Subject: Robotic lawn mower for our garden range

Hello,

Our customers with large gardens ask for a robotic lawn mower that works unattended inside a buried boundary wire. We sell under our own brand and have it made under contract, 10,000 a year. It should keep up to 3,000 m² in order, working 12 hours a day, on slopes up to 20 degrees.

We need a cutting width of at least 300 mm and a cutting height that the owner sets between 35 and 50 mm without tools. Neighbours must be able to live with it: no more than 65 dB(A). It should notice garden furniture before it hits it, and go home when it rains. It stays outdoors all season and is hosed down, so IPX5. It must meet EN 50636-2-107, the safety standard for robotic mowers.

It has to work with things we already sell. The battery is our 18 V, 6 Ah pack, 64 x 102 x 110 mm and 1.1 kg, and one charge must last 1.4 hours. The charging station gives 7 A at two contacts, 82 mm apart and 160 mm above the ground, on the mower's right side. The station's shelter takes a machine up to 850 mm long, 620 mm wide and 300 mm high. One person must be able to carry the mower, so 22 kg at most.

We aim at 480 euros ex works, without the station. The maker is a plastics moulder that also assembles garden machines. Its largest press takes no moulding longer than 720 mm, and final assembly is handwork with screwdrivers; it can't weld plastics.

Please send us a proposal with the risks you see.

Kind regards,
Product management, garden

# The design

## What the lawn, the shelter and the hose ask

I design for 19 kg, or 186 N. On 20 degrees the slope pulls with 186 x sin 20° = 64 N. Grass may add a tenth of the weight, about 19 N. Carrying is taken at twice the weight, 370 N. I add a 100 N hand on the outer covers and a 200 N kerb strike at a front wheel.

One charge holds 18 V x 6 Ah = 108 Wh. For 1.4 hours the mean draw must stay near 75 W, so every drive must be efficient and the machine slow: 0.5 m/s.

## Layouts weighed

| Question | Option | At the brief's limits | Result |
|---|---|---|---|
| Drive | Four hub motors | Two more wheels of about 4 kg each: near 27 kg | Too heavy and dear |
| | Two geared motors | Lighter, but the gears add noise and wear | Lost on noise margin |
| | Two gearless hub motors, two castors | 19 kg | Chosen |
| Cutter | One 300 mm disc | Fits in 850 mm, but at equal tip speed and 120 W needs 0.73 N m, over three times a small motor's torque | Lost |
| | Two discs side by side | Tip circles can't overlap, so a strip stays uncut | Lost |
| | Two staggered discs | 350 mm without a gap | Chosen |
| Deck guide | Vertical slide | A bump pushes it sideways, not up | Lost |
| | Trailing links | A push from ahead lifts the deck | Chosen |
| Shell | One piece | About 750 mm; the press takes 720 | Impossible |
| | Tub, hood, guard, cover, rear bar | Longest piece about 655 mm | Chosen |

The battery stands between the driven wheels, 42 mm behind the axle, where its weight gives grip. In the nose it would load the castors instead.

## Gearless wheels

Each wheel must give 64 N x 0.1125 m / 2 = 3.6 N m on the slope, and about 4.7 with the grass. The motor gives 2 N m/A: 5.5 N m at 2.75 A, 10 at 5 A. At 260 degrees a second the tyre runs 0.51 m/s, and the back voltage is 2 x 4.54 = 9 V of the 18.

A 129 mm stator stands on a fixed hollow axle. A steel ring with 30 magnets turns round it with a gap of 0.5 mm, so the covers' spigots and bearing seats are machined. Two 6002 bearings carry about 70 N a wheel.

The axle lies in an aluminium saddle under a clamp that presses on a flat. Four screws at 2 kN hold 8,000 N x 4.06 mm = 32 N m, against a peak of 10.

## Cutting 350 mm between castors and wheels

The discs stand 170 mm apart across and 76 mm along, 186 mm between centres. The blades' tips clear each other by about 5 mm, and their swaths overlap by 10 mm. Each motor drives its disc directly at 2,600 rpm with 0.22 N m, which is 60 W. Three blades swing on each disc and fold back from a stone. Both long edges are ground, because the discs run both ways.

The skirt ends 10 mm below the blades. In front it is a comb with 9 mm slots that let grass in. Five skids ride over bumps.

## A deck that is set, yet gives way

Two equal links, 100 mm long, keep the deck level from 60 mm down to 30 mm of cut. They slope 21 degrees at the top and 41 at the bottom. With a deck of about 2.3 kg (estimated), a push of 23 N / tan 21° = 60 N lifts it at the highest cut, and 26 N at the lowest. The wheels can push with 98 N at rated torque, if they grip; up 20 degrees only 34 N of that remain, too few at the highest cut, where the motors' peak must help with 114. There are 15 mm of float above the highest setting.

A worm gear motor turns an M8 screw through 18 and 46 teeth. Its plunger moves 14.8 mm for the deck's 30 mm. At the top the deck moves 2.7 times as fast as the plunger, so the screw carries about 62 N; the drive is rated at 250. The thread rises at about 3 degrees and locks itself, so height needs no current. The rear link only rests on the lift lever, which leaves the deck free to rise.

## A dry room inside a wet shell

Sealing every outer seam would need long gaskets between visible covers. Instead the covers keep open seams, and an inner wall of the tub closes against the lid. Its tongue presses 1.5 mm into a 5 mm sponge cord, 30%, under 14 screws. The display board lies outside this room and still needs a coating. Side pockets outside that wall drain through 6 mm holes.

Hub leads pass grommets in the inner wall and enter the motors through the axles' 9 mm bores. Blade motor leads pass floor grommets and keep a loop for the deck's travel. The console's lead has enough length to be plugged in before the cover is seated.

## Stopping, lifting and seeing

The stop button moves two magnets over two Hall switches through a floor that is closed over the board; the stem's guide and two drains open ahead of it. One switch opens the drives' MOSFETs, the other their relays. Each castor drops up to 14 mm when the nose is lifted, and another Hall switch sees it. The handle, though, lifts the rear first: the castors stay loaded, and up to 20 degrees the tilt looks like a slope. The drive axles are clamped fast, so before release they need some sprung travel, and a switch that stops the discs when the wheels drop. Still to be worked out are a guide that takes the motor's 10 N m as the clamp does, and springs that stay closed while the mower stands. Of each wheel's load of about 70 N its own 4 kg make up 39, so only about 31 N press the spring, and nose down on 20 degrees still less. Two ultrasonic towers look ahead, and two electrodes 3.3 mm apart at their heads feel rain.

## Materials and processes at 10,000 a year

| Pieces | Material | Process and what it asks |
|---|---|---|
| Tub, lid, deck, rims | PP-GF30 | Moulded; slides only for the tub and deck |
| Hood, upper cover, towers, hatch, wheel covers | ASA, for sun | Moulded, 2.5 to 3 mm walls |
| Guard, rear bar | PP, for knocks | Moulded |
| Handle, fins, links, lift lever, discs | PA6-GF30 | Moulded; side slides for the eyes of links and lever |
| Tyres | EPDM | Compression moulded, four tread segments |
| Hub covers, stator carriers, axle clamps | A380 | Die cast; motor seats turned |
| Axle saddles | 6063-T6 | Extruded, sawn, drilled |
| Rotor rings | S235 | Turned from tube, zinc plated |
| Axles, castor stems, lift screw | Stainless 303 | Turned |
| Castor forks | DX51D | Progressive die, painted |
| Blades | Stainless 420 | Blanked, hardened, ground |
| Charging contacts | Brass C260 | Blanked, nickel plated |

The price decides the shape of the lid, upper cover, fins and handle: all open straight, without slides. It also decides that stators, blade motors and the lift motor are bought.

## Assembly with screwdrivers, and service

The tub takes saddles, castors, lift drive and links, then the finished hub motors, boards and deck. All leads are plugged into the main board before the lid closes. Handle and rear bar follow, then the upper cover built up with its controls, the hood and the guard. Tyres, discs and battery come last.

A blade changes with one screw from below. The battery lies under four screws. A slot joining the axle's and the plug's holes lets a hub motor come off with its lead.

## Check against the brief

- **Area, 3,000 m²:** to be tested. At best 0.5 m/s x 0.35 m x 1.4 h = 880 m² a charge; with 51 minutes of charging, about 4,700 m² in 12 hours before overlaps.
- **Slope, 20 degrees:** torque met at 19 kg, 5.5 N m against about 4.7; at 22 kg it would be 5.4, so the brakes must stay light. Standing still without power: not met. Grip on wet grass, above all downhill, to be tested.
- **Cutting width:** met, 350 mm against 300. **Height:** met, 30 to 60 mm against 35 to 50, by motor.
- **Noise, obstacle sensing, rain sensing:** to be tested.
- **Boundary wire:** a board for its coils lies in the nose; sensing is to be tested.
- **Outdoors all season:** not shown; the PP and PA6 pieces need UV-stabilised grades.
- **IPX5:** to be tested. **EN 50636-2-107:** not met while a lifted rear goes unnoticed; the rest is to be tested, including the blades' stopping time.
- **Run time:** 108 / 75 = 1.44 hours; the mean of 75 W, wheel brakes included, is to be tested. The blade motors' rated 120 W at the shafts would alone allow less than 0.9 hours, so a power budget must come first.
- **Battery and station:** sizes met; a 65 x 103 mm bay, contacts 82 mm apart, 160 mm high, on the right. The pack's socket and the contacts' reach are assumed; the buyer must confirm them.
- **Size:** met, about 750 x 550 x 260 mm against 850 x 620 x 300. **Mass:** 19 kg before the wheels' brakes and springing, for which 3 kg remain; to be weighed with them.
- **Carrying:** the grip holds, with about 14 MPa at twice the weight against some 100 for moist PA6-GF30; its four screws and the tub's ledge are to be tested. The hand and kerb loads are still to be worked out.
- **Press and handwork:** met for the press, about 655 mm of 720, and no plastic is welded. Final assembly needs screws, nuts, clips, push fits and one driven pin, but the inserts, the press fits of bearings and hub motors, and the glue need bench tools beforehand.
- **Price, 480 euros:** not costed; a priced parts list must follow. Straight-opening tools, passive castors and bought motors serve it.

Trade-offs, the last two still open:

- The wheels stand outside the cut and leave about 100 mm uncut along a wall.
- No switch senses a collision; wheel current and the inertial sensor must do it. If tests show them too slow, the guard, which strikes first, needs a sprung mount with a switch.
- Each saddle overlaps the 6 mm bodies of its inserts by only 0.25 mm, plus their knurls. Without these, 2 kN on 4.5 mm² is about 440 MPa, more than brass bears, so headed inserts are needed. How well the clamp screws then keep their tension must be tested.

## Creeping downhill

There is no parking brake: without power the shorted windings only slow the mower, so it creeps on a slope. Before release each drive wheel needs a brake that holds it on 20 degrees without power, which costs money, mass and part of the 75 W. It has to hold at least the slope's 3.6 N m, or 4.2 at 22 kg. Its kind and place are still to be worked out, as only about 18 mm lie free between the hub's flange and the tub. The model doesn't yet have these brakes, nor the drive axles' sprung travel and the switch that stops the discs when the wheels drop.

design.py (build123d, millimetres) builds the pieces and their assembly, and ends with product, the parts list, where each made piece names the folder of its shop programs. Its other words: bodies: what moves as one, the first standing still; joins: how the copies of a body hold; joints: a tree, each at 0 in the pose drawn; after: joints that move first; holds_by: the pair that keeps a setting, or hand, or load; lifted: off the floor for this move; stops: copies that meet at the end of a range; loops: pins that close a linkage; couples: gears, screws, belts and cables; rolls: how it runs on the floor; springs: their two ends; cables: drawn only; order: each copy with the way it comes from, and how far; show: about six seconds of the product at work; along: threaded on before the wire is fixed; yearly: how many are made in a year; spec: the ratings, loads, sizes and flows of such a product; drives: what moves each axis. Part 1 of 4:

FILE: design.py
"""X points to the rear, y to the mower's right, z up; the origin lies on the lawn under the rear axle.
Housings are drawn about that origin, turning parts about their own axis (z)."""
from functools import cache
from math import acos, asin, atan2, cos, degrees, hypot, pi, radians, sin, sqrt, tan

from build123d import *


# ---- Walls, drafts and screw bosses
WALL, SKIN = 3.0, 2.5  # load-bearing mouldings; covers
DRAFT, RIB_DRAFT = tan(radians(1.0)), tan(radians(0.6))
SEAM = 0.4  # gap between two covers
BOSS_D, PILOT_D, CLEAR_D = 8.0, 3.1, 4.3  # for 3.9 thread-forming screws
PRESS, BEARING_PRESS, STATOR_PRESS, PLASTIC_PRESS, RUBBER_STRETCH = 0.04, 0.02, 0.09, 0.09, 0.021  # on the diameter; rubber by its share
SMALL_BOSS_D, SMALL_PILOT_D, SMALL_CLEAR_D = 6.2, 2.3, 3.2  # for 2.9 thread-forming screws
WELL_D = 9.2  # room for a screw's head and the driver
GLAND_HOLE_D, PLUG_HOLE_D, CONSOLE_HOLE_D = 12.0, 22.0, 25.0  # for slit grommets; they pass ring terminals, a motor's plug and the console's plug
DRIVER_HOLE_D = 10.0  # lets the driver through to a screw behind
SPRUE_D, COVER_SPRUE_X, COVER_SPRUE_Z, LID_SPRUE_X = 4.2, -113.5, 240, -180  # stubs of the sprues, under the knob and on the lid

# ---- Hood
HOOD_EDGE_Z, HOOD_RIM_Z = 146, 140
# x, half width at the edge, lean, bow, height: the flank is y = width - lean h - bow h^2, h above the edge
HOOD_FLANK = [(-570, 68, 1.35, 0.004, 22), (-535, 124, 1.35, 0.004, 36), (-500, 169, 1.33, 0.0045, 50), (-465, 201, 1.16, 0.0055, 63),
              (-430, 215, 0.8, 0.0066, 74), (-395, 219, 0.43, 0.008, 82), (-360, 220, 0.19, 0.009, 87), (-325, 220, 0.08, 0.0095, 88),
              *[(x, 220, 0.06, 0.0095, 88) for x in range(-290, -114, 35)]]
HOOD_RIDGE = [(-580, 131), (-548, 154), (-516, 173), (-483, 189), (-450, 203), (-416, 214), (-383, 221), (-349, 226), (-315, 228), (-280, 229)]
HOOD_CROWN_R, HOOD_CREASE_R = 1650, 8
HOOD_NOSE_X, HOOD_NOSE_R = -556, 630
HOOD_SILL = [(-360, 224), (-310, 203.5), (-184, 203.5), (-153, 187), (-148, 181)]  # upper edge of the wings
HOOD_TAIL_X = -197  # where the wings' slanted end meets the rim
HOOD_BACK, HOOD_GAP_Y = [(-316.2, 52), (-349.5, 170)], 159  # rear edge of the top, along the console and a tower
ARCH = [(-380, 139), (-337, 175.5, 14), (-220, 175.5, 14), (-176, 139)]  # over the charging contacts
BROW_Y, BROW_Z = 223, 179.5
HOOD_SCREWS = [(-518, 50, 150), (-385, 172, 180), (-215, 189, 180)]  # x, y, seat height

# ---- Guard
GUARD_BOTTOM_Z, GUARD_SHOULDER_Z, GUARD_TOP_Z = 57, 116, 132
GUARD_PLAN = [(-100, 265), (-487, 262, 95), (-589, 70, 150)]  # at the shoulder
GUARD_SLOPE, GUARD_FLARE, GUARD_NOSE_FLARE = 31, 7, 1.5
GUARD_END = [(-125, 40), (-127, 78, 6), (-148, 116, 8), (-188, 132, 30)]
GUARD_OPENING = [(-90, 231), (-440, 231, 32), (-455, 146, 15), (-482, 129, 15)]
GUARD_MOUTH_Z, GUARD_MOUTH_Y = 86, 226
GUARD_TEETH = [(0, -589), (50, -587), (100, -572), (152, -546), (205, -517)]  # y, and x of the face there
GUARD_GUSSETS = [-410, -350, -290, -230]
GUARD_CORNER_RIBS = [((-440, 152), (-530, 152)), ((-430, 205), (-500, 205)), ((-425, 210), (-475, 270))]  # from the lip outward
LABEL_X, LABEL_Z, SIGN_SIZE, SIGN_PITCH, SIGN_PAIR_PITCH = (-362, -192), (59, 81), (18, 17), 19.5, 42
GUARD_SCREWS = [(-524, 17), (-512, 98), (-470, 160)]
GUARD_LIP_Z, TIE_X, TIE_Y, TIE_W, TIE_T, TIE_Z, TIE_RIB_Z = 100, -196, 159, 26, 3.2, 123, 98  # a ribbed tab ties each arm's end to the tub
TIE_SCREWS = [(TIE_X, 166), (TIE_X, 195)]

# ---- Upper cover, towers and console
TOP_Z, CONSOLE_Z, DECK_TOP_Z, SEAT_Z, SHELF_Z = 259.5, 239, 220, 210, 172
SHOULDER = ((0, 104, TOP_Z), (0, 0.79, 1))  # planes are (point, outward normal)
RAMP_X, RAMP_Z, RAMP_SLOPE = -171, 228, 0.355
SEAT_KNEE_X = -199
COVER_PLAN = [(45.5, 193, 14), (-116, 193, 60), (-145, 204, 2.5), (-150, 193.5, 1), (-178, 194, 10), (-190, 178, 5), (-322, 178, 5), (-335, 150, 5)]
TOWER_FRONT = ((-325, 104, TOP_Z), (-1, -0.27, 0.14))
TOWER_INSIDE = ((0, 61, TOP_Z), (0, -1, 0.3))
TOWER_KNEE_R = 90
SONAR_Y, SONAR_Z, HORN_D, SONAR_D = 86, 245.5, 18, 14
CONSOLE_PLANES = [((0, 0, CONSOLE_Z), (0, 0, 1)), ((0, 52, CONSOLE_Z), (0, 1, 0.6)), ((0, -52, CONSOLE_Z), (0, -1, 0.6)),
                  ((-120, 0, CONSOLE_Z), (0.31, 0, 1)), ((-75, 0, 225), (1, 0, 0.2)), ((-293, 0, CONSOLE_Z), (-0.5, 0, 1)), ((-315, 0, 228), (-1, 0, 0.04))]
DECK_TOP_PLANES = [((0, 0, DECK_TOP_Z), (0, 0, 1)), ((0, 87, DECK_TOP_Z), (0, 1, 1.04)), ((0, -87, DECK_TOP_Z), (0, -1, 1.04)),
                   ((-27, 0, DECK_TOP_Z), (1, 0, 0.62)), ((-165, 0, DECK_TOP_Z), (-1, 0, 0.1))]
KNOB_X, KNOB_D, KNOB_Z, KNOB_SEAT_Z = -104, 32, 243, 236
KNOB_CROWN = (20, 0.6)  # the raised middle, which is pushed to switch on and off
FASCIA_X, FASCIA_W, FASCIA_SEAM = (-243, -124), 94, (1.0, 0.4)  # the seam round display and keys
LCD_X, LCD_SIZE, WINDOW_SIZE, WINDOW_T = -216, (28, 62), (34, 68), 1.0
KEYS = [(x, y) for x in (-182, -167) for y in (-22.5, -7.5, 7.5, 22.5)]
KEY_D = 8.6
STOP_X, STOP_SIZE, STOP_Z, STOP_TRAVEL = -270.5, (37, 72), 247.5, 4
STOP_FLOOR_Z, STOP_STEM_X, STOP_STEM_D, STOP_GUIDE_Z, STOP_GUIDE_L = 231, -274, 11.0, 206, 35
STOP_SEAT_D, STOP_FLANGE, STOP_PILOT_D = 15.5, (20, 1.5), 4.4  # the guide's seat and flange; for a 5.5 thread-forming screw
STOP_MAGNETS, STOP_MAGNET_Z, STOP_PEG_D = [(-261, -12), (-261, 12)], 226.7, 8
SUMP_X, SUMP_SIZE, SUMP_Z, SUMP_WALL = -272, (33, 44), 222.4, 2.0  # the well's closed bottom, through which the magnets act
STOP_DRAINS, DRAIN_D, SPOUT_Z = [(-283, -15.5), (-283, 15.5)], 8, 213
KNOB_SEAL, KNOB_SEAL_Z = (6, 10, 2), 231.8
RAIN_X, RAIN_PITCH, RAIN_Z, RAIN_NICHE = -303, 9, 232, (9, 18)  # one drop bridges the electrodes' heads
RAIN_SCREWS = [(RAIN_X, -RAIN_PITCH / 2), (RAIN_X, RAIN_PITCH / 2)]
COVER_SCREWS = [(-279, 168, 188), (-135, 172, 184), (28, 126, 155)]
TOWER_SCREWS, TOWER_HOLE = [(-305, 132), (-224, 132)], (-253, 66)

# ---- Fins over the wheels
FIN_CENTRE, FIN_R, FIN_EDGE, FIN_SKIN = (25, 40), 210.5, 6.5, 3.5
FIN_PLAN = [(-102, 194.3, 2), (-1, 194.3, 2), (7, 263, 9), (-72, 263, 35), (-102, 238, 10)]
FIN_WEB_Y, FIN_WEB_X = 195.5, -38
FIN_BUTTRESS = [((FIN_WEB_X, 0, 240), (1, 0, 0.03)), ((0, 193, 240), (0, -1, 0.9)), ((-98, 189, 208), (-1, -0.75, 0.45)), ((-99, 0, 208), (-1, 0, 0.05))]
FIN_SCREWS, FIN_SEAT_Z = [(-72, 168), (-51, 168)], 180

# ---- Battery box, hatch, handle and rear bar
BOX_PLAN = [(94, 78, 12), (50, 78, 2), (46, 84, 2), (-21, 84, 4)]
BOX_TOP_Z, HATCH_Z, HATCH_RIB_Z, HATCH_RIB_PITCH = 204, 206, 216.5, 34
HATCH_PLAN = [(93, 78, 10), (52, 78.5), (44, 83), (-19.5, 83, 3)]
BAY_OPENING = [(77, -68, 8), (77, 68, 8), (2, 68, 8), (2, -68, 8)]  # a finger's room each side of the battery
HATCH_SCREWS, HATCH_STOP_D, HATCH_FRAME_Z = [(x, y) for x in (-10, 84.5) for y in (-51, 51)], 7, 190
HATCH_WEB_T, HATCH_WEB_PITCH = 1.3, 5  # over the battery's pads
HANDLE_PLAN = [(158, 86, 22), (100, 114, 80), (46, 114)]
HANDLE_HOLE = [(141, 68, 8), (105, 86, 6)]
HANDLE_BOTTOM_Z, HANDLE_SCREWS = 143, [(55, 103), (91, 102)]
BAR_FRONT_X, BAR_SEAT_X, BAR_SCREW_Z, BAR_SCREWS = 98, 111, 118, [-60, -25, 25, 60]
BUMPER_R, BUMPER_Y = 127, (186, 272)
BUMPER_PROFILE = [(80, 54), (130, 56.5, 4), (146, 80, 70), (150, 107, 6), (142, 115, 3), (80, 117)]

# ---- Chassis tub and lid where the covers hide them
FLOOR_Z, KEEL_Z, RIM_Z = 135, 82, 159
FLOOR = [(-570, FLOOR_Z), (-200, FLOOR_Z, 60), (-110, 107, 60), (-60, KEEL_Z, 30), (130, KEEL_Z)]
TUB_PLAN = [(97.2, 88.7, 20), (45, 88.7, 1), (45, 191, 15), (-150, 192, 80), (-200, 207, 60), (-432, 207, 60), (-472, 186, 80), (-543, 90, 40)]
TUB_TOP = [(-570, 144), (-208, 144), (-152, 186), (-62, 186), (-13.5, 169), (45.5, 169), (45.5, 141.5), (130, 141.5)]
SEAL_LINE = [(96, 87.5, 19), (-35, 87.5, 15), (-75, 140, 15), (-491, 140, 30)]
TONGUE, GROOVE, GASKET_T, GASKET_W = 2.2, 5.0, 5.0, 6.0  # the sponge cord is wider than its groove, which grips it
LID_Z = RIM_Z + 3.5  # the tongue squeezes the foam gasket by 30%
PAN_Z, HUMP_Z, HUMP_PLAN = 174, 199, [(0, 77, 5), (-326, 77, 20)]
HUMP_STEP = [(-340, 194), (-266, 194), (-238, 204), (-340, 204)]  # room for the stop button's stem
LID_SCREWS = [(-501.5, 72), (-420, 150.5), (-320, 150.5), (-225, 150.5), (-110, 150.5), (-43, 115.5), (73, 98)]
LID_EAR_D, LID_EAR_BLEND_R = 13, 8  # the screws' ears run out into the flange
POCKET_DRAINS, POCKET_DRAIN_D = [(28, 165), (0, 120), (0, 165), (0, 183), (-32, 165), (-279, 190), (-355, 190), (-528, 75)], 6  # one in each cell between the ribs
CONSOLE_GLAND, CHARGE_GLAND, VENT = (-138, 112), (-279, 116), (-400, 0)
FLOOR_GLANDS, HUB_GLAND_Z = [(-345, -105), (-335, 100)], 130.5  # blade motors, hub motors
CONTACT_X, CONTACT_Z, CONTACT_PITCH = -279, 160, 82
BEZEL_SIZE, BEZEL_Y, HOLDER_SIZE, HOLDER_Y, TONGUE_Y = (130, 28), (207, 222), (122, 21), 221, 246
HOLDER_SCREWS = [(CONTACT_X - 16, 166.5), (CONTACT_X + 16, 166.5)]
CONTACT_T, CONTACT_HOLE_D = 2.0, 12

# ---- Drive wheels; z runs outward along the axle from the rotor ring's inner face
WHEEL_R, CARCASS_R, TREAD_T, HUB_Y = 112.5, 101, 5, 213
TYRE_Z, LUGS, LUG_PHASE = (-3, 61), 16, 5
# z, angle, half widths at the root and at the tip
LUG_ROWS = [(62, 0, 8.5, 2.5), (47, 0, 8.8, 2.8), (29.5, 12.5, 11, 4)]
CAP_R, DISH_R, DISH_Z, STUD_R, STUD_D, STUDS = 75.3, (44, 56), 49, 52.5, 23, 5
BADGE_X, BADGE_W = (-65, -9), 20
RING_OD, RING_ID, RING_L, RING_SCREW_R, RING_SCREWS = 152, 136, 36, 72, STUDS
SPIGOT_L, RING_GROOVE_D, FLANGE_T = 4.5, 133.7, 4
STACK_Z, STATOR_OD, STATOR_ID, SLOTS, POLES, MAGNET_T = (8, 28), 129, 76, 27, 30, 3
HUB_BEARING, HUB_BEARING_Z, HUB_SEAL = (15, 32, 9), (-3, 29), (15, 26, 5)
HUB_SEAL_Z, HUB_END_PLAY, STUD_TOP_Z, STUD_SEAT_Z = -9, 0.2, 52, 55
AXLE_Z, AXLE_BORE, AXLE_BORE_END, COLLAR_D, CARRIER_SEAT_D, CARRIER_SEAT_Z = (-73, 38.5), 9, 17, 20, 18, 19
AXLE_FLAT, AXLE_FLAT_Z, CABLE_SLOT, KEY_Z = 6.3, (-67.2, -28.8), (6.5, 18.5, 7), (20, 28)
CLAMP_Y, CLAMP_SIZE, CLAMP_T, CLAMP_RIB_H = 165, (38, 38), 5, 12
SADDLE_Z, SADDLE_H, SADDLE_GROOVE_W = 96, 18, 15.1
CLAMP_SPOTS, CLAMP_HOLE_D = [(x, y) for x in (-13, 13) for y in (-13, 13)], 5.5
CLAMP_SCREWS = [(x, CLAMP_Y + y) for x, y in CLAMP_SPOTS]
# A pin in the carrier's seat and a notch in the stator set a slot under the middle Hall sensor
CLOCK_PIN, CLOCK_PIN_Z, CLOCK_PIN_R, CARRIER_NOSE_Z = (3, 6), 9.5, 40, 5
HALL_BOARD_Z, HALL_POSTS = 3.6, [(-12, 26), (12, 26)]
MAGNET_OVERHANG = 3  # past the stack, toward the Hall sensors

# ---- Castors, which carry the nose
CASTOR_X, CASTOR_Y, CASTOR_R, CASTOR_W, TRAIL, CASTOR_DROP = -464, 115, 40, 30, 22, 14
FORK_T, FORK_GAP, FORK_TOP_Z = 2.5, 34, 96
STEM_D, STEM_COLLAR_Z, STEM_CLIP_Z, STEM_TOP_Z, CASTOR_TOWER_Z = 10, 100, 155, 158.5, (102, 139)
BUSH = (10, 14, 10, 18, 2)  # bore, outside, length, flange, its thickness
STEM_SEAL, CASTOR_BEARING, CASTOR_RIB_Z = (10, 14, 3), (8, 22, 7), 147
# A spring round the tower pushes the castor down with 2.3 N, and 0.6 when it is out; its weight adds 2.5, and the seal's springless lip drags about 1
CASTOR_SPRING_D, CASTOR_SPRING_WIRE, CASTOR_SPRING_L, CASTOR_SPRING_FREE, CASTOR_SHIM = 22.4, 1.0, 17, 36, (20, 28, 1)
CASTOR_SHIM_Z = FORK_TOP_Z + CASTOR_SPRING_L

# ---- Cutting deck, drawn at the 60 mm cut
CUT_Z, CUT_LOW_Z, FLOAT = 60, 30, 15
DISCS = [(-285, -85), (-209, 85)]  # swaths of 180 overlap by 10: 350 in all
DISC_R, BLADE_R, BLADE_SIZE, BLADE_EYE, BLADE_PLAY = 75, 64, (35, 18, 0.6), 9, 0.6
DISC_HUB_Z, FLANGE_D, DISC_SCREW_R, SPINDLE_D, SPINDLE_FLAT, SPINDLE_SHOULDER_Z = 68.5, 40, 14, 8, 3, 75.5
DECK_Z, DECK_R, MOUTH_Z, SKIRT_Z = 80, 96, 64, 50  # the skirt ends 10 below the blades, all round
COMB_PITCH, COMB_SLOT, COMB_TEETH = 15, 9, range(-11, 19)  # in front it is a comb, whose slots pass grass but no finger
SKID_TEETH = (-8, 2, 6, 10, 15)  # the teeth that carry a skid, clear of the castors' tracks
MOTOR_D, MOTOR_L, MOTOR_PILOT_D, MOTOR_SCREW_R = 68, 30, 24, 26
# The deck trails on two equal links; the lift lever shares the rear one's pin, and only lies under it
LINK_L, LINK_W, LINK_H, PIVOTS_X, PIVOT_Z, DECK_PIVOT_Z, PIN_D = 100, 68, 12, (-408, -275), 126, 90, 6
LUG_Y, LUG_T, LINK_WEB = 34.4, 3.6, 3
LINK_ANGLE, LINK_LOW_ANGLE, LINK_FLOAT_ANGLE = (degrees(asin((DECK_PIVOT_Z + rise - PIVOT_Z) / LINK_L)) for rise in (0, CUT_LOW_Z - CUT_Z, FLOAT))
DECK_PIVOTS_X = [x + LINK_L * cos(radians(LINK_ANGLE)) for x in PIVOTS_X]
LEVER_W, LEVER_L, LEVER_TONGUE, LEVER_SLOT, FLOAT_STOP_X = 25.6, 55, (11, 4), (28, 44), -364

# ---- Lift drive
LIFT_X, LIFT_PIN, LIFT_PITCH = -245, (4, 24), 1.25
LIFT_PIN_Z, LIFT_PIN_LOW_Z = (PIVOT_Z + (LIFT_X - PIVOTS_X[1]) * tan(radians(angle)) for angle in (LINK_ANGLE, LINK_LOW_ANGLE))
LIFT_TRAVEL = round(LIFT_PIN_Z - LIFT_PIN_LOW_Z, 1)
PLUNGER_D, PLUNGER_Z, PLUNGER_HEX, PLUNGER_BORE = 16, (109, 166), 22, 32
LIFT_GUIDE_Z, LIFT_SEAL = (126, 142), (16, 22, 4)
PLUNGER_HEAD = PLUNGER_Z[1] - LIFT_GUIDE_Z[1] - LIFT_TRAVEL  # comes down on the guide at the lowest cut
BRACKET_Z, BRACKET_SCREWS, LIFT_BEARING = 172, [(-245, -24), (-219, 32), (-287, 12)], (6, 19, 6)
MODULE, GEAR_TEETH, PINION_TEETH, GEAR_Z, BACKLASH = 1.25, 46, 18, (181, 190), 0.2
LIFT_MOTOR_Y = MODULE * (GEAR_TEETH + PINION_TEETH) / 2
LIFT_MOTOR_HOLES = [(x, y) for x in (9, -24) for y in (-9, 9)]
LIFT_SCREW_Z, LIFT_FLAT, LIFT_GROOVE = (142, 193), 2.5, (4, 0.75)
KEEPER_SIZE, KEEPER_T, KEEPER_BORE, KEEPER_SCREWS = (25, 36, 11), 1.5, 16, [(0, -13), (0, 13)]

# ---- Battery and boards
BATTERY_X, BATTERY_SIZE, BATTERY_Z = 42, (64, 102, 110), 88
PACK_CHANNEL, PACK_SOCKET_X, PACK_PLUG, PACK_PLUG_Z = (38, 21), 52, (14, 13.8, 9.6), 183.5  # the plug lies in a channel of the pack's top, with a finger's room each side
BOARD_T = 1.6
MAIN_AT, MAIN_SIZE, MAIN_HOLES = (-130, 0, 146), (150, 170), [(x, y) for x in (-68, 0, 68) for y in (-78, 78)]
WIRE_AT, WIRE_SIZE, WIRE_HOLES = (CASTOR_X, 0, STEM_TOP_Z + 2), (32, 244), [(0, y) for y in (-92, -30, 30, 92)]
PANEL_AT, PANEL_SIZE, PANEL_HOLES = (-178, 0, 217), (172, 96), [(x, y) for x in (-63, -14, 55) for y in (-42, 42)]


# ======================================================================== Shapes that many pieces share

SIDES = (-1, 1)  # left, right
FROM_ZERO = (Align.CENTER, Align.CENTER, Align.MIN)


def both(points):
    """Each point of the right side, and its twin on the left."""
    return [(p[0], side * p[1], *p[2:]) for p in points for side in SIDES]


def closed(half):
    """A symmetric outline from its right half, which runs from the tail to the nose."""
    return [*half, *[(p[0], -p[1], *p[2:]) for p in reversed(half)]]


def oblong(x, y, length, width, radius=0):
    """Corners of a rectangle about x, y."""
    return [(x + a * length / 2, y + b * width / 2, radius) for a, b in ((1, -1), (1, 1), (-1, 1), (-1, -1))]


def around(count, radius, phase=0):
    return [(radius * cos(radians(phase + 360 * k / count)), radius * sin(radians(phase + 360 * k / count))) for k in range(count)]


def moved_in(corners, inset):
    """The corners (u, v, radius) of an outline whose sides lie further in, all alike or each by its own inset."""
    count, spots = len(corners), [Vector(c[0], c[1]) for c in corners]
    sense = 1 if sum(a.cross(b).Z for a, b in zip(spots, spots[1:] + spots[:1])) > 0 else -1
    insets = inset if isinstance(inset, list) else [inset] * count
    result = []
    for k, corner in enumerate(corners):
        before, after = (spots[k] - spots[k - 1]).normalized(), (spots[(k + 1) % count] - spots[k]).normalized()
        turn = sense * before.cross(after).Z
        spot = spots[k] + (after * insets[k - 1] - before * insets[k]) / turn
        shrink = (insets[k - 1] + insets[k]) / 2 * (1 if turn > 0 else -1)
        result.append((spot.X, spot.Y, max(corner[2] - shrink, 0.5) if corner[2:] and corner[2] else 0))
    return result


def outline(corners, inset=0, plane=Plane.XY):
    """A face through corners (u, v, radius), drawn on a plane."""
    corners = moved_in(corners, inset)
    spots, bends = [Vector(c[0], c[1]) for c in corners], []
    for k, spot in enumerate(spots):
        back, ahead, radius = (spots[k - 1] - spot).normalized(), (spots[(k + 1) % len(spots)] - spot).normalized(), corners[k][2]
        half = acos(back.dot(ahead)) / 2
        bends.append((spot + back * radius / tan(half), spot + (back + ahead).normalized() * (radius / sin(half) - radius), spot + ahead * radius / tan(half)))
    edges = []
    for corner, bend, following in zip(corners, bends, bends[1:] + bends[:1]):
        if corner[2]:
            edges.append(Edge.make_three_point_arc(*bend))
        edges.append(Edge.make_line(bend[2], following[0]))
    return plane * Face(Wire(edges))


def tapered(corners, *levels, plane=Plane.XY):
    """A drafted block on an outline; each level is (height, inset)."""
    with BuildPart() as block:
        loft([outline(corners, inset, plane.offset(height)) for height, inset in levels], ruled=True)
    return block.part


def prism(corners, z0, z1, inset=0, plane=Plane.XY):
    with BuildPart() as block:
        extrude(outline(corners, inset, plane.offset(z0)), amount=z1 - z0, dir=plane.z_dir)
    return block.part


def across(corners, y0=-300, y1=300, inset=0):
    """A side view (x, z, radius), extruded across the mower."""
    return prism(corners, -y1, -y0, inset, Plane.XZ)


def turned(corners):
    """A body of revolution about z, from its half section (r, z, radius)."""
    with BuildPart() as body:
        revolve(outline(corners, plane=Plane.XZ), Axis.Z)
    return body.part


def peg(x, y, z0, z1, d, draft=0.0, plane=Plane.XY):
    """A round post or hole that is d across at z0, and grows toward z1 by its draft."""
    start = Plane(plane.from_local_coords((x, y, z0)), x_dir=plane.x_dir, z_dir=plane.z_dir * (1 if z1 > z0 else -1))
    length = abs(z1 - z0)
    return Solid.make_cone(d / 2, d / 2 + draft * length, length, start) if draft else Solid.make_cylinder(d / 2, length, start)


def pilot(x, y, mouth, end, d=PILOT_D, plane=Plane.XY):
    """The cored hole of a thread-forming screw."""
    return peg(x, y, mouth, end, d, -RIB_DRAFT, plane)


def rib(a, b, z_tip, z_root, thickness=1.5, draft=RIB_DRAFT):
    """A straight drafted rib from a to b, of that thickness at its tip."""
    middle, way = (Vector(*a) + Vector(*b)) / 2, Vector(*b) - Vector(*a)
    return tapered(oblong(0, 0, way.length, thickness), (z_tip, 0), (z_root, -draft * abs(z_root - z_tip)), plane=Plane(middle, x_dir=way, z_dir=(0, 0, 1)))


def block(x0, x1, y0, y1, z0, z1):
    return Solid.make_box(x1 - x0, y1 - y0, z1 - z0, Plane((x0, y0, z0)))


def faceted(stock, planes, inset=0.0, radius=0.0):
    """What is left of the stock behind each plane (point, outward normal), with the new edges rounded."""
    with BuildPart() as body:
        add(stock)
        for point, normal in planes:
            split(bisect_by=Plane(Vector(point), z_dir=normal).offset(-inset), keep=Keep.BOTTOM)
        if radius:
            lowest = body.part.bounding_box().min.Z
            fillet([edge for edge in body.edges() if edge.center().Z > lowest + 0.01 and is_crease(body.part, edge)], radius)
    return body.part


def is_crease(solid, edge):
    """Whether the two faces at an edge meet at an angle."""
    spot = edge.position_at(0.5)
    normals = [face.normal_at(spot) for face in solid.faces() if any(edge.is_same(e) for e in face.edges())]
    return len(normals) == 2 and normals[0].get_angle(normals[1]) > 3


def left(shape):
    """The left twin of a shape of the right side."""
    return shape.mirror(Plane.XZ)


def pair(shape):
    return [shape, left(shape)]


def flipped(plane):
    (x, y, z), (a, b, c) = plane
    return (x, -y, z), (a, -b, c)


def ramp_x(z):
    return RAMP_X + (RAMP_Z - z) / RAMP_SLOPE


# ======================================================================== Hood

def slope_at(rows, k, column):
    a, b = rows[max(k - 1, 0)], rows[min(k + 1, len(rows) - 1)]
    return (b[column] - a[column]) / (b[0] - a[0])


def hood_flanks(inset):
    """The hood's two bowed flanks, with the bevelled rim under their edge."""
    sections = []
    for k, (x, width, lean, bow, height) in enumerate(HOOD_FLANK):
        flank = []
        for h in (0, height / 3, 2 * height / 3, height):
            along = slope_at(HOOD_FLANK, k, 1) - slope_at(HOOD_FLANK, k, 2) * h - slope_at(HOOD_FLANK, k, 3) * h * h
            flank.append(Vector(x, width - lean * h - bow * h * h - inset * sqrt(1 + along**2 + (lean + 2 * bow * h) ** 2), HOOD_EDGE_Z + h))
        bevel = 1.2 * hypot(1, slope_at(HOOD_FLANK, k, 1))
        foot = Vector(x, flank[0].Y + 0.4, HOOD_RIM_Z - 8) if inset else Vector(x, width - bevel, HOOD_RIM_Z)
        twin = lambda p: Vector(p.X, -p.Y, p.Z)
        sections.append(Face(Wire([
            Edge.make_line(foot, flank[0]), Edge.make_spline(flank, parameters=[0, 1, 2, 3]), Edge.make_line(flank[-1], twin(flank[-1])),
            Edge.make_spline([twin(p) for p in reversed(flank)], parameters=[0, 1, 2, 3]), Edge.make_line(twin(flank[0]), twin(foot)), Edge.make_line(twin(foot), foot)])))
    with BuildPart() as flanks:
        loft(sections)
    return flanks.part


def hood_sky(inset):
    """All that lies above the hood's crowned top."""
    sections, reach = [], 250
    for k, (x, z) in enumerate(HOOD_RIDGE):
        ridge = z - inset * hypot(1, slope_at(HOOD_RIDGE, k, 1))
        eaves = ridge - reach**2 / (2 * HOOD_CROWN_R)
        corners = [(x, reach, eaves), (x, reach, 300), (x, -reach, 300), (x, -reach, eaves)]
        sections.append(Face(Wire([Edge.make_three_point_arc(corners[3], (x, 0, ridge), corners[0]), *[Edge.make_line(a, b) for a, b in zip(corners, corners[1:])]])))
    with BuildPart() as sky:
        loft(sections)
    return sky.part


@cache
def hood_body(inset=0.0):
    """The hood as a solid: flanks, top, nose and the brow over the contacts."""
    nose_r = HOOD_NOSE_R - inset
    nose = [(0, 120), (nose_r + 0.5, 120), (nose_r - 2, 250), (0, 250)] if inset else [(0, 120), (nose_r - 4, 120), (nose_r, HOOD_EDGE_Z), (nose_r - 4, 250), (0, 250)]
    brow = [((0, BROW_Y, BROW_Z), (0, 0.42, 1)), ((0, BROW_Y, BROW_Z), (0, 1, 0.04)),
            ((-339, BROW_Y, BROW_Z), (-0.9, 0.65, 1)), ((-218, BROW_Y, BROW_Z), (0.9, 0.65, 1))]
    with BuildPart() as body:
        add(hood_flanks(inset))
        add(hood_sky(inset), mode=Mode.SUBTRACT)
        add(block(-562, -120, -250, 250, 100, 250), mode=Mode.INTERSECT)
        fillet([edge for edge in body.edges() if edge.length > 200 and edge.bounding_box().size.Z > 50], HOOD_CREASE_R - inset)
        add(Pos(HOOD_NOSE_X + HOOD_NOSE_R, 0) * turned(nose), mode=Mode.INTERSECT)
        add(faceted(block(-450, -110, 175, 240, HOOD_RIM_Z + (-6 if inset else 7), 230), brow, inset, 4.5 - inset) & block(-420, -160, 190, 240, 100, 220))
    return body.part


def hood_undersides(margin=0.0):
    """What is cut from the hood from below: the slanted ends of its wings, and the arch."""
    tip_x, tip_z = HOOD_SILL[-1]
    tail = [(HOOD_TAIL_X - 17, HOOD_RIM_Z - 14.2), (tip_x, tip_z), (-90, tip_z), (-90, HOOD_RIM_Z - 14.2)]
    return [across(tail, inset=-margin), across(ARCH, 195, 300, -margin)]


def hood_opening():
    """What is cut from the hood from above, round the console and the towers."""
    back = closed([(-90, 260), (HOOD_BACK[1][0], 260), *reversed(HOOD_BACK)])
    sill = [*HOOD_SILL, (-145, 170), (-80, 170), (-80, 270), (HOOD_SILL[0][0], 270)]
    return prism(back, 100, 280) & (across(sill) + block(-360, -300, -HOOD_GAP_Y, HOOD_GAP_Y, 190, 270))


def make_hood():
    with BuildPart() as hood:
        add(hood_body())
        add(hood_body(WALL), mode=Mode.SUBTRACT)
        add([hood_opening(), *hood_undersides()], mode=Mode.SUBTRACT)
        add(block(HOOD_NOSE_X - 0.02, HOOD_NOSE_X + 1, -6.2, 6.2, HOOD_EDGE_Z - 0.6, HOOD_EDGE_Z + 1.8))  # the gate's land
        # Bosses for the six screws from the tub
        add(hood_body(WALL / 2) & Compound([peg(x, y, z, 230, BOSS_D, RIB_DRAFT) for x, y, z in both(HOOD_SCREWS)]))
        add(hood_body(WALL - 0.7) & Compound([pilot(x, y, z, 230) for x, y, z in both(HOOD_SCREWS)]), mode=Mode.SUBTRACT)
    return hood.part


# ======================================================================== Guard

@cache
def guard_body(inset=0.0):
    """The guard as a solid: upright band, sloping shoulder, and the scooped ends before the wheels."""
    plan, rise = closed(GUARD_PLAN), (GUARD_TOP_Z - GUARD_SHOULDER_Z) / GUARD_SLOPE
    low = GUARD_BOTTOM_Z - 6 * (inset > 0)
    flares = [GUARD_FLARE, 2 * GUARD_NOSE_FLARE, GUARD_NOSE_FLARE, 2 * GUARD_NOSE_FLARE, GUARD_FLARE, 0]
    foot = [inset - flare * (GUARD_SHOULDER_Z - low) / (GUARD_SHOULDER_Z - GUARD_BOTTOM_Z) for flare in flares]
    knee = inset * (hypot(1, rise) - rise)
    scoop = faceted(block(-230, -90, 225, 300, 40, 150), [((-184, 265, GUARD_SHOULDER_Z), (-0.3, -1, -0.12)), ((-184, 269, 81), (-0.19, -0.45, -1))], -inset)
    with BuildPart() as body:
        add(tapered(plan, (low, foot), (GUARD_SHOULDER_Z - knee, inset), (GUARD_TOP_Z - inset, GUARD_SLOPE + knee / rise - inset / rise + inset)))
        add(across([*GUARD_END[:-1], (-188 - 10, GUARD_TOP_Z + 4), (-620, GUARD_TOP_Z + 4), (-620, 40)], inset=inset), mode=Mode.INTERSECT)
        add(pair(scoop), mode=Mode.SUBTRACT)
    return body.part


def guard_mouth(margin=0.0):
    """The toothed opening under the nose, through which the grass comes in."""
    half = [(GUARD_MOUTH_Y + 45, 45), (GUARD_MOUTH_Y + 14, GUARD_BOTTOM_Z + 1, 25), (GUARD_MOUTH_Y - 4, GUARD_MOUTH_Z, 16)]
    return prism([*half, *[(-p[0], *p[1:]) for p in reversed(half)]], -620, -440, -margin, Plane.YZ)


def guard_opening():
    return tapered(closed(GUARD_OPENING), (40, 1.6), (GUARD_TOP_Z + 2, 0))


def over_tie(margin=0.0):
    """The room above the right arm's tab."""
    return guard_opening() & block(TIE_X - TIE_W / 2 - margin, TIE_X + TIE_W / 2 + margin, TIE_Y - margin, 240, TIE_Z, GUARD_TOP_Z + 2)


def make_guard():
    teeth = [(side * y, x) for y, x in GUARD_TEETH for side in SIDES if y or side > 0]
    with BuildPart() as guard:
        add(guard_body())
        add([guard_body(WALL), guard_mouth(), guard_opening()], mode=Mode.SUBTRACT)
        # Nine ribs run over the nose and end below it as teeth
        ridges = [rib((-600, y), (x + 42, y), GUARD_TOP_Z - 0.5, GUARD_MOUTH_Z, 1.8) for y, x in teeth]
        add((guard_body(-0.8) - guard_body(1.0)) & Compound(ridges))
        for y, x in teeth:
            side_view = [(x + 0.8, GUARD_MOUTH_Z + 1), (x + 2, 70, 3), (x + 15, GUARD_BOTTOM_Z + 1, 2), (x + 27, GUARD_BOTTOM_Z + 1, 2), (x + 36, 131), (x + 1, 131)]
            tooth = rib((x - 5, y), (x + 45, y), GUARD_BOTTOM_Z, 131, 1.5) & across(side_view)
            add(tooth & (guard_body(0.5) + block(-620, -440, -260, 260, 40, GUARD_MOUTH_Z)))
        # A lip round the opening and gussets stiffen the two arms, and a ribbed tab ties each to the tub
        lip_y = GUARD_OPENING[0][1] + 2.2
        lip = tapered(closed(GUARD_OPENING), (GUARD_LIP_Z, -3.6), (131, -3.9)) - tapered(closed(GUARD_OPENING), (GUARD_LIP_Z, -0.6), (131, -0.3))
        add(lip & block(-600, TIE_X + TIE_W / 2 - 1.5, -300, 300, 90, 140) & guard_body(1.0))
        braces = [rib(a, b, GUARD_LIP_Z + 1, 131, 1.8) - prism(closed(GUARD_OPENING), 90, 140, -2.2) for a, b in GUARD_CORNER_RIBS]
        braces += [rib((x, lip_y), (x, 275), 70, 131) & prism([(lip_y, GUARD_LIP_Z + 1), (268, 72), (280, 72), (280, 131), (lip_y, 131)], x - 5, x + 5, plane=Plane.YZ) for x in GUARD_GUSSETS]
        tie_rib = prism([(TIE_Y + 0.5, TIE_Z - 8), (TIE_SCREWS[1][1] - 5, TIE_RIB_Z), (280, TIE_RIB_Z), (280, 131), (TIE_Y + 0.5, 131)], TIE_X - TIE_W, TIE_X + TIE_W, plane=Plane.YZ)
        tie = [rib((TIE_X, TIE_Y), (TIE_X, lip_y + 0.7), TIE_Z - TIE_T, 131, TIE_W),
               *[rib((x, TIE_Y + 1), (x, 275), TIE_RIB_Z - 1, 131, 2.2) & tie_rib for x in (TIE_X - TIE_W / 2 + 1.8, TIE_X + TIE_W / 2 - 1.8)]]
        braces += [part - over_tie(1) for part in tie]
        add([twin & guard_body(1.0) for brace in braces for twin in pair(brace)])
        # Sunk panel with four pairs of fields for the warning signs, on the left
        label_x, label_z = sum(LABEL_X) / 2, sum(LABEL_Z) / 2
        length, height = LABEL_X[1] - LABEL_X[0], LABEL_Z[1] - LABEL_Z[0]
        panel = across(oblong(label_x, label_z, length, height, 3), -300, -250)
        frames = [across(oblong(label_x + k * SIGN_PAIR_PITCH + side * SIGN_PITCH / 2, label_z, *SIGN_SIZE, 2), -300, -250) for k in (-1.5, -0.5, 0.5, 1.5) for side in SIDES]
        add(panel - frames - guard_body(0.6), mode=Mode.SUBTRACT)
        add([peg(x, y, 110, 140, CLEAR_D) for x, y in both(GUARD_SCREWS + TIE_SCREWS)], mode=Mode.SUBTRACT)
        add([peg(x, y, 120, 140, DRIVER_HOLE_D) for x, y, _ in both(HOOD_SCREWS[:1])], mode=Mode.SUBTRACT)
    return guard.part


# ======================================================================== Upper cover, towers and fins

@cache
def console_body(inset=0.0, radius=0.0):
    return faceted(block(-340, -50, -90, 90, 200 - 3 * inset, 250), CONSOLE_PLANES, inset, radius)


@cache
def cover_body(inset=0.0):
    """Seats for the towers, the ramp down to the rear shelf, the raised deck and the console."""
    side_view = [(-350, 150), (60, 150), (60, SHELF_Z), (ramp_x(SHELF_Z), SHELF_Z, 20), (RAMP_X, RAMP_Z), (SEAT_KNEE_X, SEAT_Z), (-350, SEAT_Z)]
    round_off = 1.0 if inset else 3.0
    with BuildPart() as body:
        add(faceted(across(side_view, -230, 230, [-5 * inset, 0, inset, inset, inset, inset, 0]), [SHOULDER, flipped(SHOULDER)], inset))
        add(faceted(block(-200, 30, -160, 160, 160, 240), DECK_TOP_PLANES, inset, round_off))
        add(console_body(inset, round_off))
        add(peg(KNOB_X, 0, KNOB_SEAT_Z - inset, 215, KNOB_D - 2 * inset, 0.14))
        add(peg(KNOB_X, 0, KNOB_SEAT_Z - inset, 245, KNOB_D + 1 + 2 * inset, 2 * DRAFT), mode=Mode.SUBTRACT)
    return body.part


def stop_well(grow=0.0):
    return tapered(oblong(STOP_X, 0, STOP_SIZE[0] + 1, STOP_SIZE[1] + 1, 6.5), (STOP_FLOOR_Z - grow, -grow), (CONSOLE_Z + 1, -grow - 0.2))


def stop_sump(grow=0.0):
    return tapered(oblong(SUMP_X, 0, *SUMP_SIZE, 5), (SUMP_Z - grow, -grow), (STOP_FLOOR_Z + 0.5 - grow, -grow - 0.2))


def rain_niche(grow=0.0):
    return tapered(oblong(RAIN_X, 0, *RAIN_NICHE, 2), (RAIN_Z - grow, -grow), (CONSOLE_Z, -grow - 0.2))


def make_upper_cover():
    window_z, (seam_w, seam_h) = CONSOLE_Z - WINDOW_T, FASCIA_SEAM
    fascia = oblong(sum(FASCIA_X) / 2, 0, FASCIA_X[1] - FASCIA_X[0], FASCIA_W, 3)
    hollow = cover_body(1.0)
    with BuildPart() as cover:
        add(cover_body())
        add(cover_body(SKIN), mode=Mode.SUBTRACT)
        add(tapered(closed(COVER_PLAN), (165, -0.5), (245, 1.5)), mode=Mode.INTERSECT)
        add(tapered(oblong(50, 0, 143, 170, 4), (160, 0), (230, -1.5)), mode=Mode.SUBTRACT)  # round the battery box
        # The stop button's well is closed over the board; rain leaves by two spouts that end ahead of the board and below it
        add([stop_well(SKIN) & hollow, stop_sump(SUMP_WALL), *[peg(x, y, SPOUT_Z, SUMP_Z - 1, DRAIN_D + 3.4, DRAFT) for x, y in STOP_DRAINS]])
        add([stop_well(), stop_sump()], mode=Mode.SUBTRACT)
        add(peg(STOP_STEM_X, 0, STOP_FLOOR_Z, SUMP_Z - 1, STOP_FLANGE[0], DRAFT))
        add([peg(STOP_STEM_X, 0, STOP_FLOOR_Z, SPOUT_Z, STOP_SEAT_D, -RIB_DRAFT), peg(STOP_STEM_X, 0, STOP_FLOOR_Z - CHAMFER, STOP_FLOOR_Z, STOP_SEAT_D - 0.2, 1),
             *[peg(x, y, SPOUT_Z, SUMP_Z, DRAIN_D, DRAFT) for x, y in STOP_DRAINS]], mode=Mode.SUBTRACT)
        # Display window, keys and knob
        add(prism(fascia, CONSOLE_Z - seam_h, 245) - prism(fascia, CONSOLE_Z - seam_h, 245, seam_w), mode=Mode.SUBTRACT)
        add([prism(oblong(LCD_X, 0, *WINDOW_SIZE, 2), window_z, 245, -0.15), prism(oblong(LCD_X, 0, *LCD_SIZE, 1), 230, 245)], mode=Mode.SUBTRACT)
        add([peg(x, y, 230, 245, KEY_D + 0.6) for x, y in KEYS], mode=Mode.SUBTRACT)
        # Under the knob: the seat of its shaft's seal and the stub of the sprue
        add([peg(KNOB_X, 0, KNOB_SEAL_Z - 1, KNOB_SEAT_Z - 1, KNOB_SEAL[1] + 4, DRAFT), peg(COVER_SPRUE_X, 0, COVER_SPRUE_Z, KNOB_SEAT_Z - 1, SPRUE_D, 2 * DRAFT)])
        add([peg(KNOB_X, 0, z, 245, d) for z, d in ((225, KNOB_SEAL[0] + 1), (KNOB_SEAL_Z, KNOB_SEAL[1]), (KNOB_SEAL_Z + KNOB_SEAL[2] + 0.4, KNOB_SEAL[1] + 1.5))], mode=Mode.SUBTRACT)
        # The rain electrodes stand on the level floor of a niche, which gathers drops and spills to the front
        add(rain_niche(SKIN) & hollow)
        add([rain_niche(), *[peg(x, y, 225, 245, SMALL_CLEAR_D) for x, y in RAIN_SCREWS]], mode=Mode.SUBTRACT)
        # Bosses for the display board and for the screws from the tub
        board = [(PANEL_AT[0] + x, y, PANEL_AT[2] + BOARD_T) for x, y in PANEL_HOLES]
        add([peg(x, y, z, CONSOLE_Z - 1.5, SMALL_BOSS_D, RIB_DRAFT) for x, y, z in board])
        add([peg(x, y, z, 240, BOSS_D, RIB_DRAFT) & hollow for x, y, z in both(COVER_SCREWS)])
        add([pilot(x, y, z, CONSOLE_Z - SKIN, SMALL_PILOT_D) for x, y, z in board], mode=Mode.SUBTRACT)
        add(cover_body(SKIN - 0.5) & Compound([pilot(x, y, z, 240) for x, y, z in both(COVER_SCREWS)]), mode=Mode.SUBTRACT)
        # Sockets for the fins' bosses; holes for the towers' screws and leads
        add([peg(x, y, FIN_SEAT_Z - WALL, 210, BOSS_D + 5, DRAFT) & hollow for x, y in both(FIN_SCREWS)])
        add([peg(x, y, FIN_SEAT_Z, 210, BOSS_D + 0.5, DRAFT) for x, y in both(FIN_SCREWS)], mode=Mode.SUBTRACT)
        add([peg(x, y, 170, 215, CLEAR_D) for x, y in both(FIN_SCREWS + TOWER_SCREWS)], mode=Mode.SUBTRACT)
        add([peg(x, y, 205, 235, 14, 2 * DRAFT) for x, y in both([TOWER_HOLE])], mode=Mode.SUBTRACT)
    return cover.part


@cache
def tower_body(inset=0.0):
    low = 195 - 2 * inset
    side_view = [(-380, low), (ramp_x(low), low), (ramp_x(TOP_Z), TOP_Z, TOWER_KNEE_R), (-380, TOP_Z)]
    return faceted(across(side_view, 20, 220, [0, inset, inset, 0]), [SHOULDER, TOWER_FRONT, TOWER_INSIDE], inset, 0.8 if inset else 2.0)


def tower_undersides(margin=0.0):
    """What a tower stands on: the hood's edge, the cover's seat and the console's side."""
    front = HOOD_SILL[0][0] + (HOOD_SILL[0][1] - SEAT_Z) * (HOOD_SILL[1][0] - HOOD_SILL[0][0]) / (HOOD_SILL[0][1] - HOOD_SILL[1][1])
    beyond = (RAMP_X + (RAMP_X - SEAT_KNEE_X) / 4, RAMP_Z + (RAMP_Z - SEAT_Z) / 4)
    seat = [(-400, 150), (-50, 150), (-50, beyond[1]), beyond, (SEAT_KNEE_X, SEAT_Z), (front, SEAT_Z), HOOD_SILL[0], (-400, HOOD_SILL[0][1])]
    return [across(seat, inset=-SEAM - margin), console_body(-SEAM - margin)]


def sonar_plane():
    """On the right tower's front face, at the transducer, looking out."""
    (x, y, z), normal = TOWER_FRONT
    return Plane((x + normal[1] * (SONAR_Y - y) + normal[2] * (SONAR_Z - z), SONAR_Y, SONAR_Z), z_dir=normal)


@cache
def make_right_tower():
    with BuildPart() as tower:
        add(tower_body())
        add([tower_body(SKIN), *tower_undersides()], mode=Mode.SUBTRACT)
        add([peg(0, 0, 2, -SKIN - 0.5, HORN_D, plane=sonar_plane()), peg(0, 0, -1.1, 1, HORN_D - 0.1, 0.5, sonar_plane())], mode=Mode.SUBTRACT)
        # Bosses for two screws through the upper cover
        add([peg(x, y, SEAT_Z, 250, BOSS_D, RIB_DRAFT) & tower_body(1.2) for x, y in TOWER_SCREWS])
        add([pilot(x, y, SEAT_Z, 250) & tower_body(SKIN - 0.5) for x, y in TOWER_SCREWS], mode=Mode.SUBTRACT)
    return tower.part


def make_left_tower():
    with BuildPart() as tower:
        add(make_right_tower())
        mirror(about=Plane.XZ, mode=Mode.REPLACE)
    return tower.part


def fin_arc(inset=0.0):
    return peg(*FIN_CENTRE, -300, -100, 2 * (FIN_R - inset), plane=Plane.XZ)


def fin_web(inset=0.0):
    """The plane of the buttress's outer wall, which hangs from the blade like a rib."""
    return (0, FIN_WEB_Y - 0.75 * inset, 185), (0, 1, 0.011 if inset else -0.011)


@cache
def fin_body(inset=0.0):
    """The blade and its buttress as one solid under the arc."""
    buttress = faceted(faceted(block(-140, -20, 110, 220, 170 - inset, 260), FIN_BUTTRESS, inset), [fin_web(inset)])
    relief = oblong(FIN_WEB_X + 29, FIN_WEB_Y - 7, 60, 20)  # behind the buttress the blade stands clear of it
    with BuildPart() as body:
        add(tapered(FIN_PLAN, (185 - inset, inset - 1), (255, inset + 0.6)) & fin_arc(inset))
        if inset:
            split(bisect_by=Plane((0, FIN_WEB_Y + 1.5, 240), z_dir=(0, 1, -0.02)))
            add(tapered(relief, (175, 0.7 - inset), (255, -0.3 - inset)), mode=Mode.SUBTRACT)
        else:
            fillet(body.faces().filter_by(GeomType.CYLINDER).sort_by(SortBy.AREA)[-1].edges(), 1.5)
            add(tapered(relief, (175, 1), (255, 0)), mode=Mode.SUBTRACT)
        add(buttress & fin_arc(inset + 0.6))
    return body.part


def fin_undersides(margin=0.0):
    """The upper cover under the buttress, and the room for the wheel under the blade."""
    seat = faceted(block(-170, 0, 100, 215, 150, 240), [SHOULDER, ((RAMP_X, 0, RAMP_Z), (RAMP_SLOPE, 0, 1))], -SEAM / 2 - margin)
    point, normal = fin_web()
    return [seat, faceted(fin_arc(FIN_EDGE - margin), [(point, -Vector(normal))], -margin)]

@cache
def make_right_fin():
    with BuildPart() as fin:
        add(fin_body())
        add([fin_body(FIN_SKIN), *fin_undersides()], mode=Mode.SUBTRACT)
        # Two bosses drop into sockets of the upper cover
        add([peg(x, y, FIN_SEAT_Z, 240, BOSS_D, RIB_DRAFT) & fin_body(1.2) for x, y in FIN_SCREWS])
        add([pilot(x, y, FIN_SEAT_Z, 240) & fin_body(FIN_SKIN - 0.5) for x, y in FIN_SCREWS], mode=Mode.SUBTRACT)
    return fin.part


def make_left_fin():
    with BuildPart() as fin:
        add(make_right_fin())
        mirror(about=Plane.XZ, mode=Mode.REPLACE)
    return fin.part


# ======================================================================== Hatch, handle and rear bar

def hatch_rib(y, inset=0.0):
    planes = [((0, 0, HATCH_RIB_Z), (0, 0, 1)), ((0, y + 4.5, HATCH_RIB_Z), (0, 1, 0.9)), ((0, y - 4.5, HATCH_RIB_Z), (0, -1, 0.9)),
              ((-18, 0, HATCH_RIB_Z), (-1, 0, 0.1)), ((78 - 3 * (abs(y) > 60), 0, HATCH_RIB_Z), (1, 0, 1.6))]
    return faceted(block(-30, 110, y - 25, y + 25, HATCH_Z + (-1 if inset else 2), 230), planes, inset, 0 if inset else 1.5)


def level_land(x, y, z, way, size):
    """A flat on a drafted edge that faces along x, against which the gate is trimmed."""
    width, height = size
    return block(min(x, x - way), max(x, x - way), y - width / 2, y + width / 2, z, z + height)


HATCH_GATE, HATCH_GATE_SIZE = (HATCH_PLAN[-1][0], HATCH_RIB_PITCH / 2, HATCH_Z), (5, 2)


def battery_plan():
    """The battery's outline with its play."""
    return oblong(BATTERY_X, 0, BATTERY_SIZE[0] + 1, BATTERY_SIZE[1] + 1, 6)


def make_battery_hatch():
    ribs = [k * HATCH_RIB_PITCH for k in range(-2, 3)]
    with BuildPart() as hatch:
        add([tapered(closed(HATCH_PLAN), (HATCH_Z, 0), (HATCH_Z + WALL, 0.4)), level_land(*HATCH_GATE, -1, HATCH_GATE_SIZE)])
        add([hatch_rib(y) & prism(closed(HATCH_PLAN), 200, 230, 0.6) for y in ribs])
        add([hatch_rib(y, SKIN) & tapered(closed(HATCH_PLAN), (200, 3.2), (220, 4)) for y in ribs], mode=Mode.SUBTRACT)
        # A frame underneath keeps the hatch flat on its gasket and holds the battery's top
        frame = tapered(battery_plan(), (HATCH_FRAME_Z, -1.7), (HATCH_RIB_Z, -2)) - tapered(battery_plan(), (HATCH_FRAME_Z, -0.1), (HATCH_RIB_Z, 0.2))
        add(frame & (block(-30, 110, -90, 90, 180, HATCH_Z + 2.2) + [hatch_rib(y, 1.0) for y in ribs]))
        # Three webs in the hollow over each of the battery's pads press it down
        webs, reach = both([(BATTERY_X, PAD_Y + k * HATCH_WEB_PITCH) for k in (-1, 0, 1)]), BATTERY_SIZE[0] / 2 + 1
        add([rib((x - reach, y), (x + reach, y), HATCH_Z, HATCH_RIB_Z - 2, HATCH_WEB_T) for x, y in webs])
        add([peg(x, y, 200, 215, CLEAR_D) for x, y in HATCH_SCREWS], mode=Mode.SUBTRACT)
    return hatch.part


def make_handle():
    depth, under = SHELF_Z - HANDLE_BOTTOM_Z, SHELF_Z - WALL
    lean = 2 * DRAFT * depth
    with BuildPart() as handle:
        add(tapered(closed(HANDLE_PLAN), (HANDLE_BOTTOM_Z, 0), (SHELF_Z, lean)))
        add(tapered(closed(HANDLE_HOLE), (HANDLE_BOTTOM_Z, 0), (SHELF_Z, -lean)), mode=Mode.SUBTRACT)
        fillet(handle.edges().group_by(Axis.Z)[-1], 2)
        channel = tapered(closed([*HANDLE_PLAN[:-1], (30, HANDLE_PLAN[-1][1])]), (HANDLE_BOTTOM_Z, WALL), (under, WALL + lean))
        add(channel - tapered(closed(HANDLE_HOLE), (HANDLE_BOTTOM_Z, -SKIN), (under, -SKIN - lean)), mode=Mode.SUBTRACT)
        add(tapered(closed(BOX_PLAN), (160, -0.5), (175, -0.8)), mode=Mode.SUBTRACT)  # round the battery box
        # Cross ribs in the grip, and bosses for four screws from below
        add([rib((HANDLE_HOLE[0][0] + 1.5, y), (HANDLE_PLAN[0][0] - 2, y), HANDLE_BOTTOM_Z + 4, under + 1) for y in (-50, -25, 0, 25, 50)])
        add([peg(x, y, HANDLE_BOTTOM_Z, under + 1, BOSS_D, RIB_DRAFT) for x, y in both(HANDLE_SCREWS)])
        add([pilot(x, y, HANDLE_BOTTOM_Z, under) for x, y in both(HANDLE_SCREWS)], mode=Mode.SUBTRACT)
    return handle.part


@cache
def bar_body(inset=0.0):
    """The cross beam, its two sloping arms, and a bumper behind each wheel."""
    front = BAR_FRONT_X - 8 - inset
    beam = [(front, 97), (123, 99, 4), (132, 133, 4), (127, 138), (front, 139.5)]
    wrist = [(front, 60), (109, 62, 4), (114, 106, 4), (110, 111), (front, 113)]
    sides = [inset * 1.1] * 4 + [0]
    ends = [((150, BUMPER_Y[0], 0), (0.04, -1, 0)), ((130, BUMPER_Y[1], 115), (0.3, 1, 0)), ((130, BUMPER_Y[1], 92), (0.2, 1, -0.75))]
    with BuildPart() as body:
        loft([outline(corners, sides, Plane.XZ.offset(y)) for corners, y in ((wrist, -196), (beam, -110), (beam, 110), (wrist, 196))], ruled=True)
        add(pair(faceted(across(BUMPER_PROFILE, 170, 300, [inset] * 5 + [-inset]), ends, inset)))
    return body.part


def bar_front(margin=0.0):
    """What lies before the rear bar: the tub, and the room that the wheels need."""
    wheel_room = peg(0, WHEEL_R, -320, -200, 2 * (BUMPER_R + margin), plane=Plane.XZ)
    return [block(0, BAR_FRONT_X + margin, -320, 320, 0, 200), *pair(wheel_room)]


def make_rear_bar():
    with BuildPart() as bar:
        add(bar_body())
        add(bar_body(WALL), mode=Mode.SUBTRACT)
        # Ribs in the bumpers, and four wells for the screws into the tub
        webs = [tapered(oblong(y, 90, 1.5, 90), (105, 0), (152, -0.5), plane=Plane.YZ) for y in (-240, -216, 216, 240)]
        wells = [peg(y, BAR_SCREW_Z, BAR_SEAT_X, 140, WELL_D + 5, DRAFT, Plane.YZ) for y in BAR_SCREWS]
        add([feature & bar_body(1.0) for feature in webs + wells])
        add([peg(y, BAR_SCREW_Z, BAR_SEAT_X + WALL, 140, WELL_D, DRAFT, Plane.YZ) for y in BAR_SCREWS], mode=Mode.SUBTRACT)
        add([*[peg(y, BAR_SCREW_Z, 100, 120, CLEAR_D, plane=Plane.YZ) for y in BAR_SCREWS], *bar_front()], mode=Mode.SUBTRACT)
    return bar.part


# ======================================================================== Chassis

TUB_DATUM_Z = 190  # the tub's outline is given at this height
AXLE_HOLE_D, AXLE_HOLE_Z = HUB_BEARING[0] + 0.2, WHEEL_R + 0.1  # the axle lies on the floor of its hole


def tub_lean(z):
    return RIB_DRAFT * (TUB_DATUM_Z - z)


def floor_z(x):
    """Height of the tub's underside."""
    (x0, z0, *_), (x1, z1, *_) = next((a, b) for a, b in zip(FLOOR, FLOOR[1:]) if x <= b[0])
    return z0 + (z1 - z0) * (x - x0) / (x1 - x0)


def above_floor(inset=0.0):
    return across([*FLOOR, (FLOOR[-1][0], 260), (FLOOR[0][0], 260)], inset=[inset] * (len(FLOOR) - 1) + [0, 0, 0])


@cache
def tub_body(inset=0.0):
    top = TUB_DATUM_Z + 5 * inset
    return tapered(closed(TUB_PLAN), (70, inset + tub_lean(70)), (top, inset + tub_lean(top))) & above_floor(inset)


def tub_sky(margin=0.0):
    """All that lies above the outer wall's edge; the wall rises behind the charging contacts."""
    length, height = BEZEL_SIZE
    top = CONTACT_Z + height / 2
    riser = [(CONTACT_X - length / 2 - 30, 143), (CONTACT_X + length / 2 + 22, 143), (CONTACT_X + length / 2 - 8, top, 5), (CONTACT_X - length / 2 + 8, top, 5)]
    sky = across([*TUB_TOP, (TUB_TOP[-1][0], 270), (TUB_TOP[0][0], 270)], inset=-margin)
    return sky - across(riser, 190, 310, margin) + tapered(oblong(45, 0, 30, 222), (141.5 - margin, -margin), (200, -margin - 1))


def tub_ledge(grow=0.0):
    """The ledge round the battery bay that carries the handle."""
    return tapered(oblong(72, 0, 59, 220, 8), (HANDLE_BOTTOM_Z - WALL, 0.1 - grow), (HANDLE_BOTTOM_Z, -grow))


def oval(size, y0, y1, inset=0.0, draft=0.0, x=CONTACT_X):
    """A rounded bar on the contacts' centre line, from y0 out to y1."""
    return tapered(oblong(x, CONTACT_Z, *size, size[1] / 2 - 0.5), (-y0, inset), (-y1, inset + draft * (y1 - y0)), plane=Plane.XZ)


def pivot_lug(x, z, root_z, side):
    """A drafted ear for a link's pin, on the tub or on the deck."""
    way = 1 if root_z > z else -1
    ear = [(x - 12.5, root_z), (x - 7, z - 8 * way, 7), (x + 7, z - 8 * way, 7), (x + 12.5, root_z)]
    y = side * (LUG_Y + LUG_T / 2 + 0.4)
    return across(ear, y - 5, y + 5) & rib((x - 25, y), (x + 25, y), z - 9 * way, root_z, LUG_T)


def lead_neck(outer_y):
    """Joins the axle's hole in the outer wall to the plug's, so that a hub motor comes off with its lead."""
    return block(-4, 4, TUB_PLAN[2][1] - WALL - 2, outer_y, AXLE_HOLE_Z, HUB_GLAND_Z)


def board_posts():
    return [(at[0] + x, at[1] + y, at[2]) for at, holes in ((MAIN_AT, MAIN_HOLES), (WIRE_AT, WIRE_HOLES)) for x, y in holes]
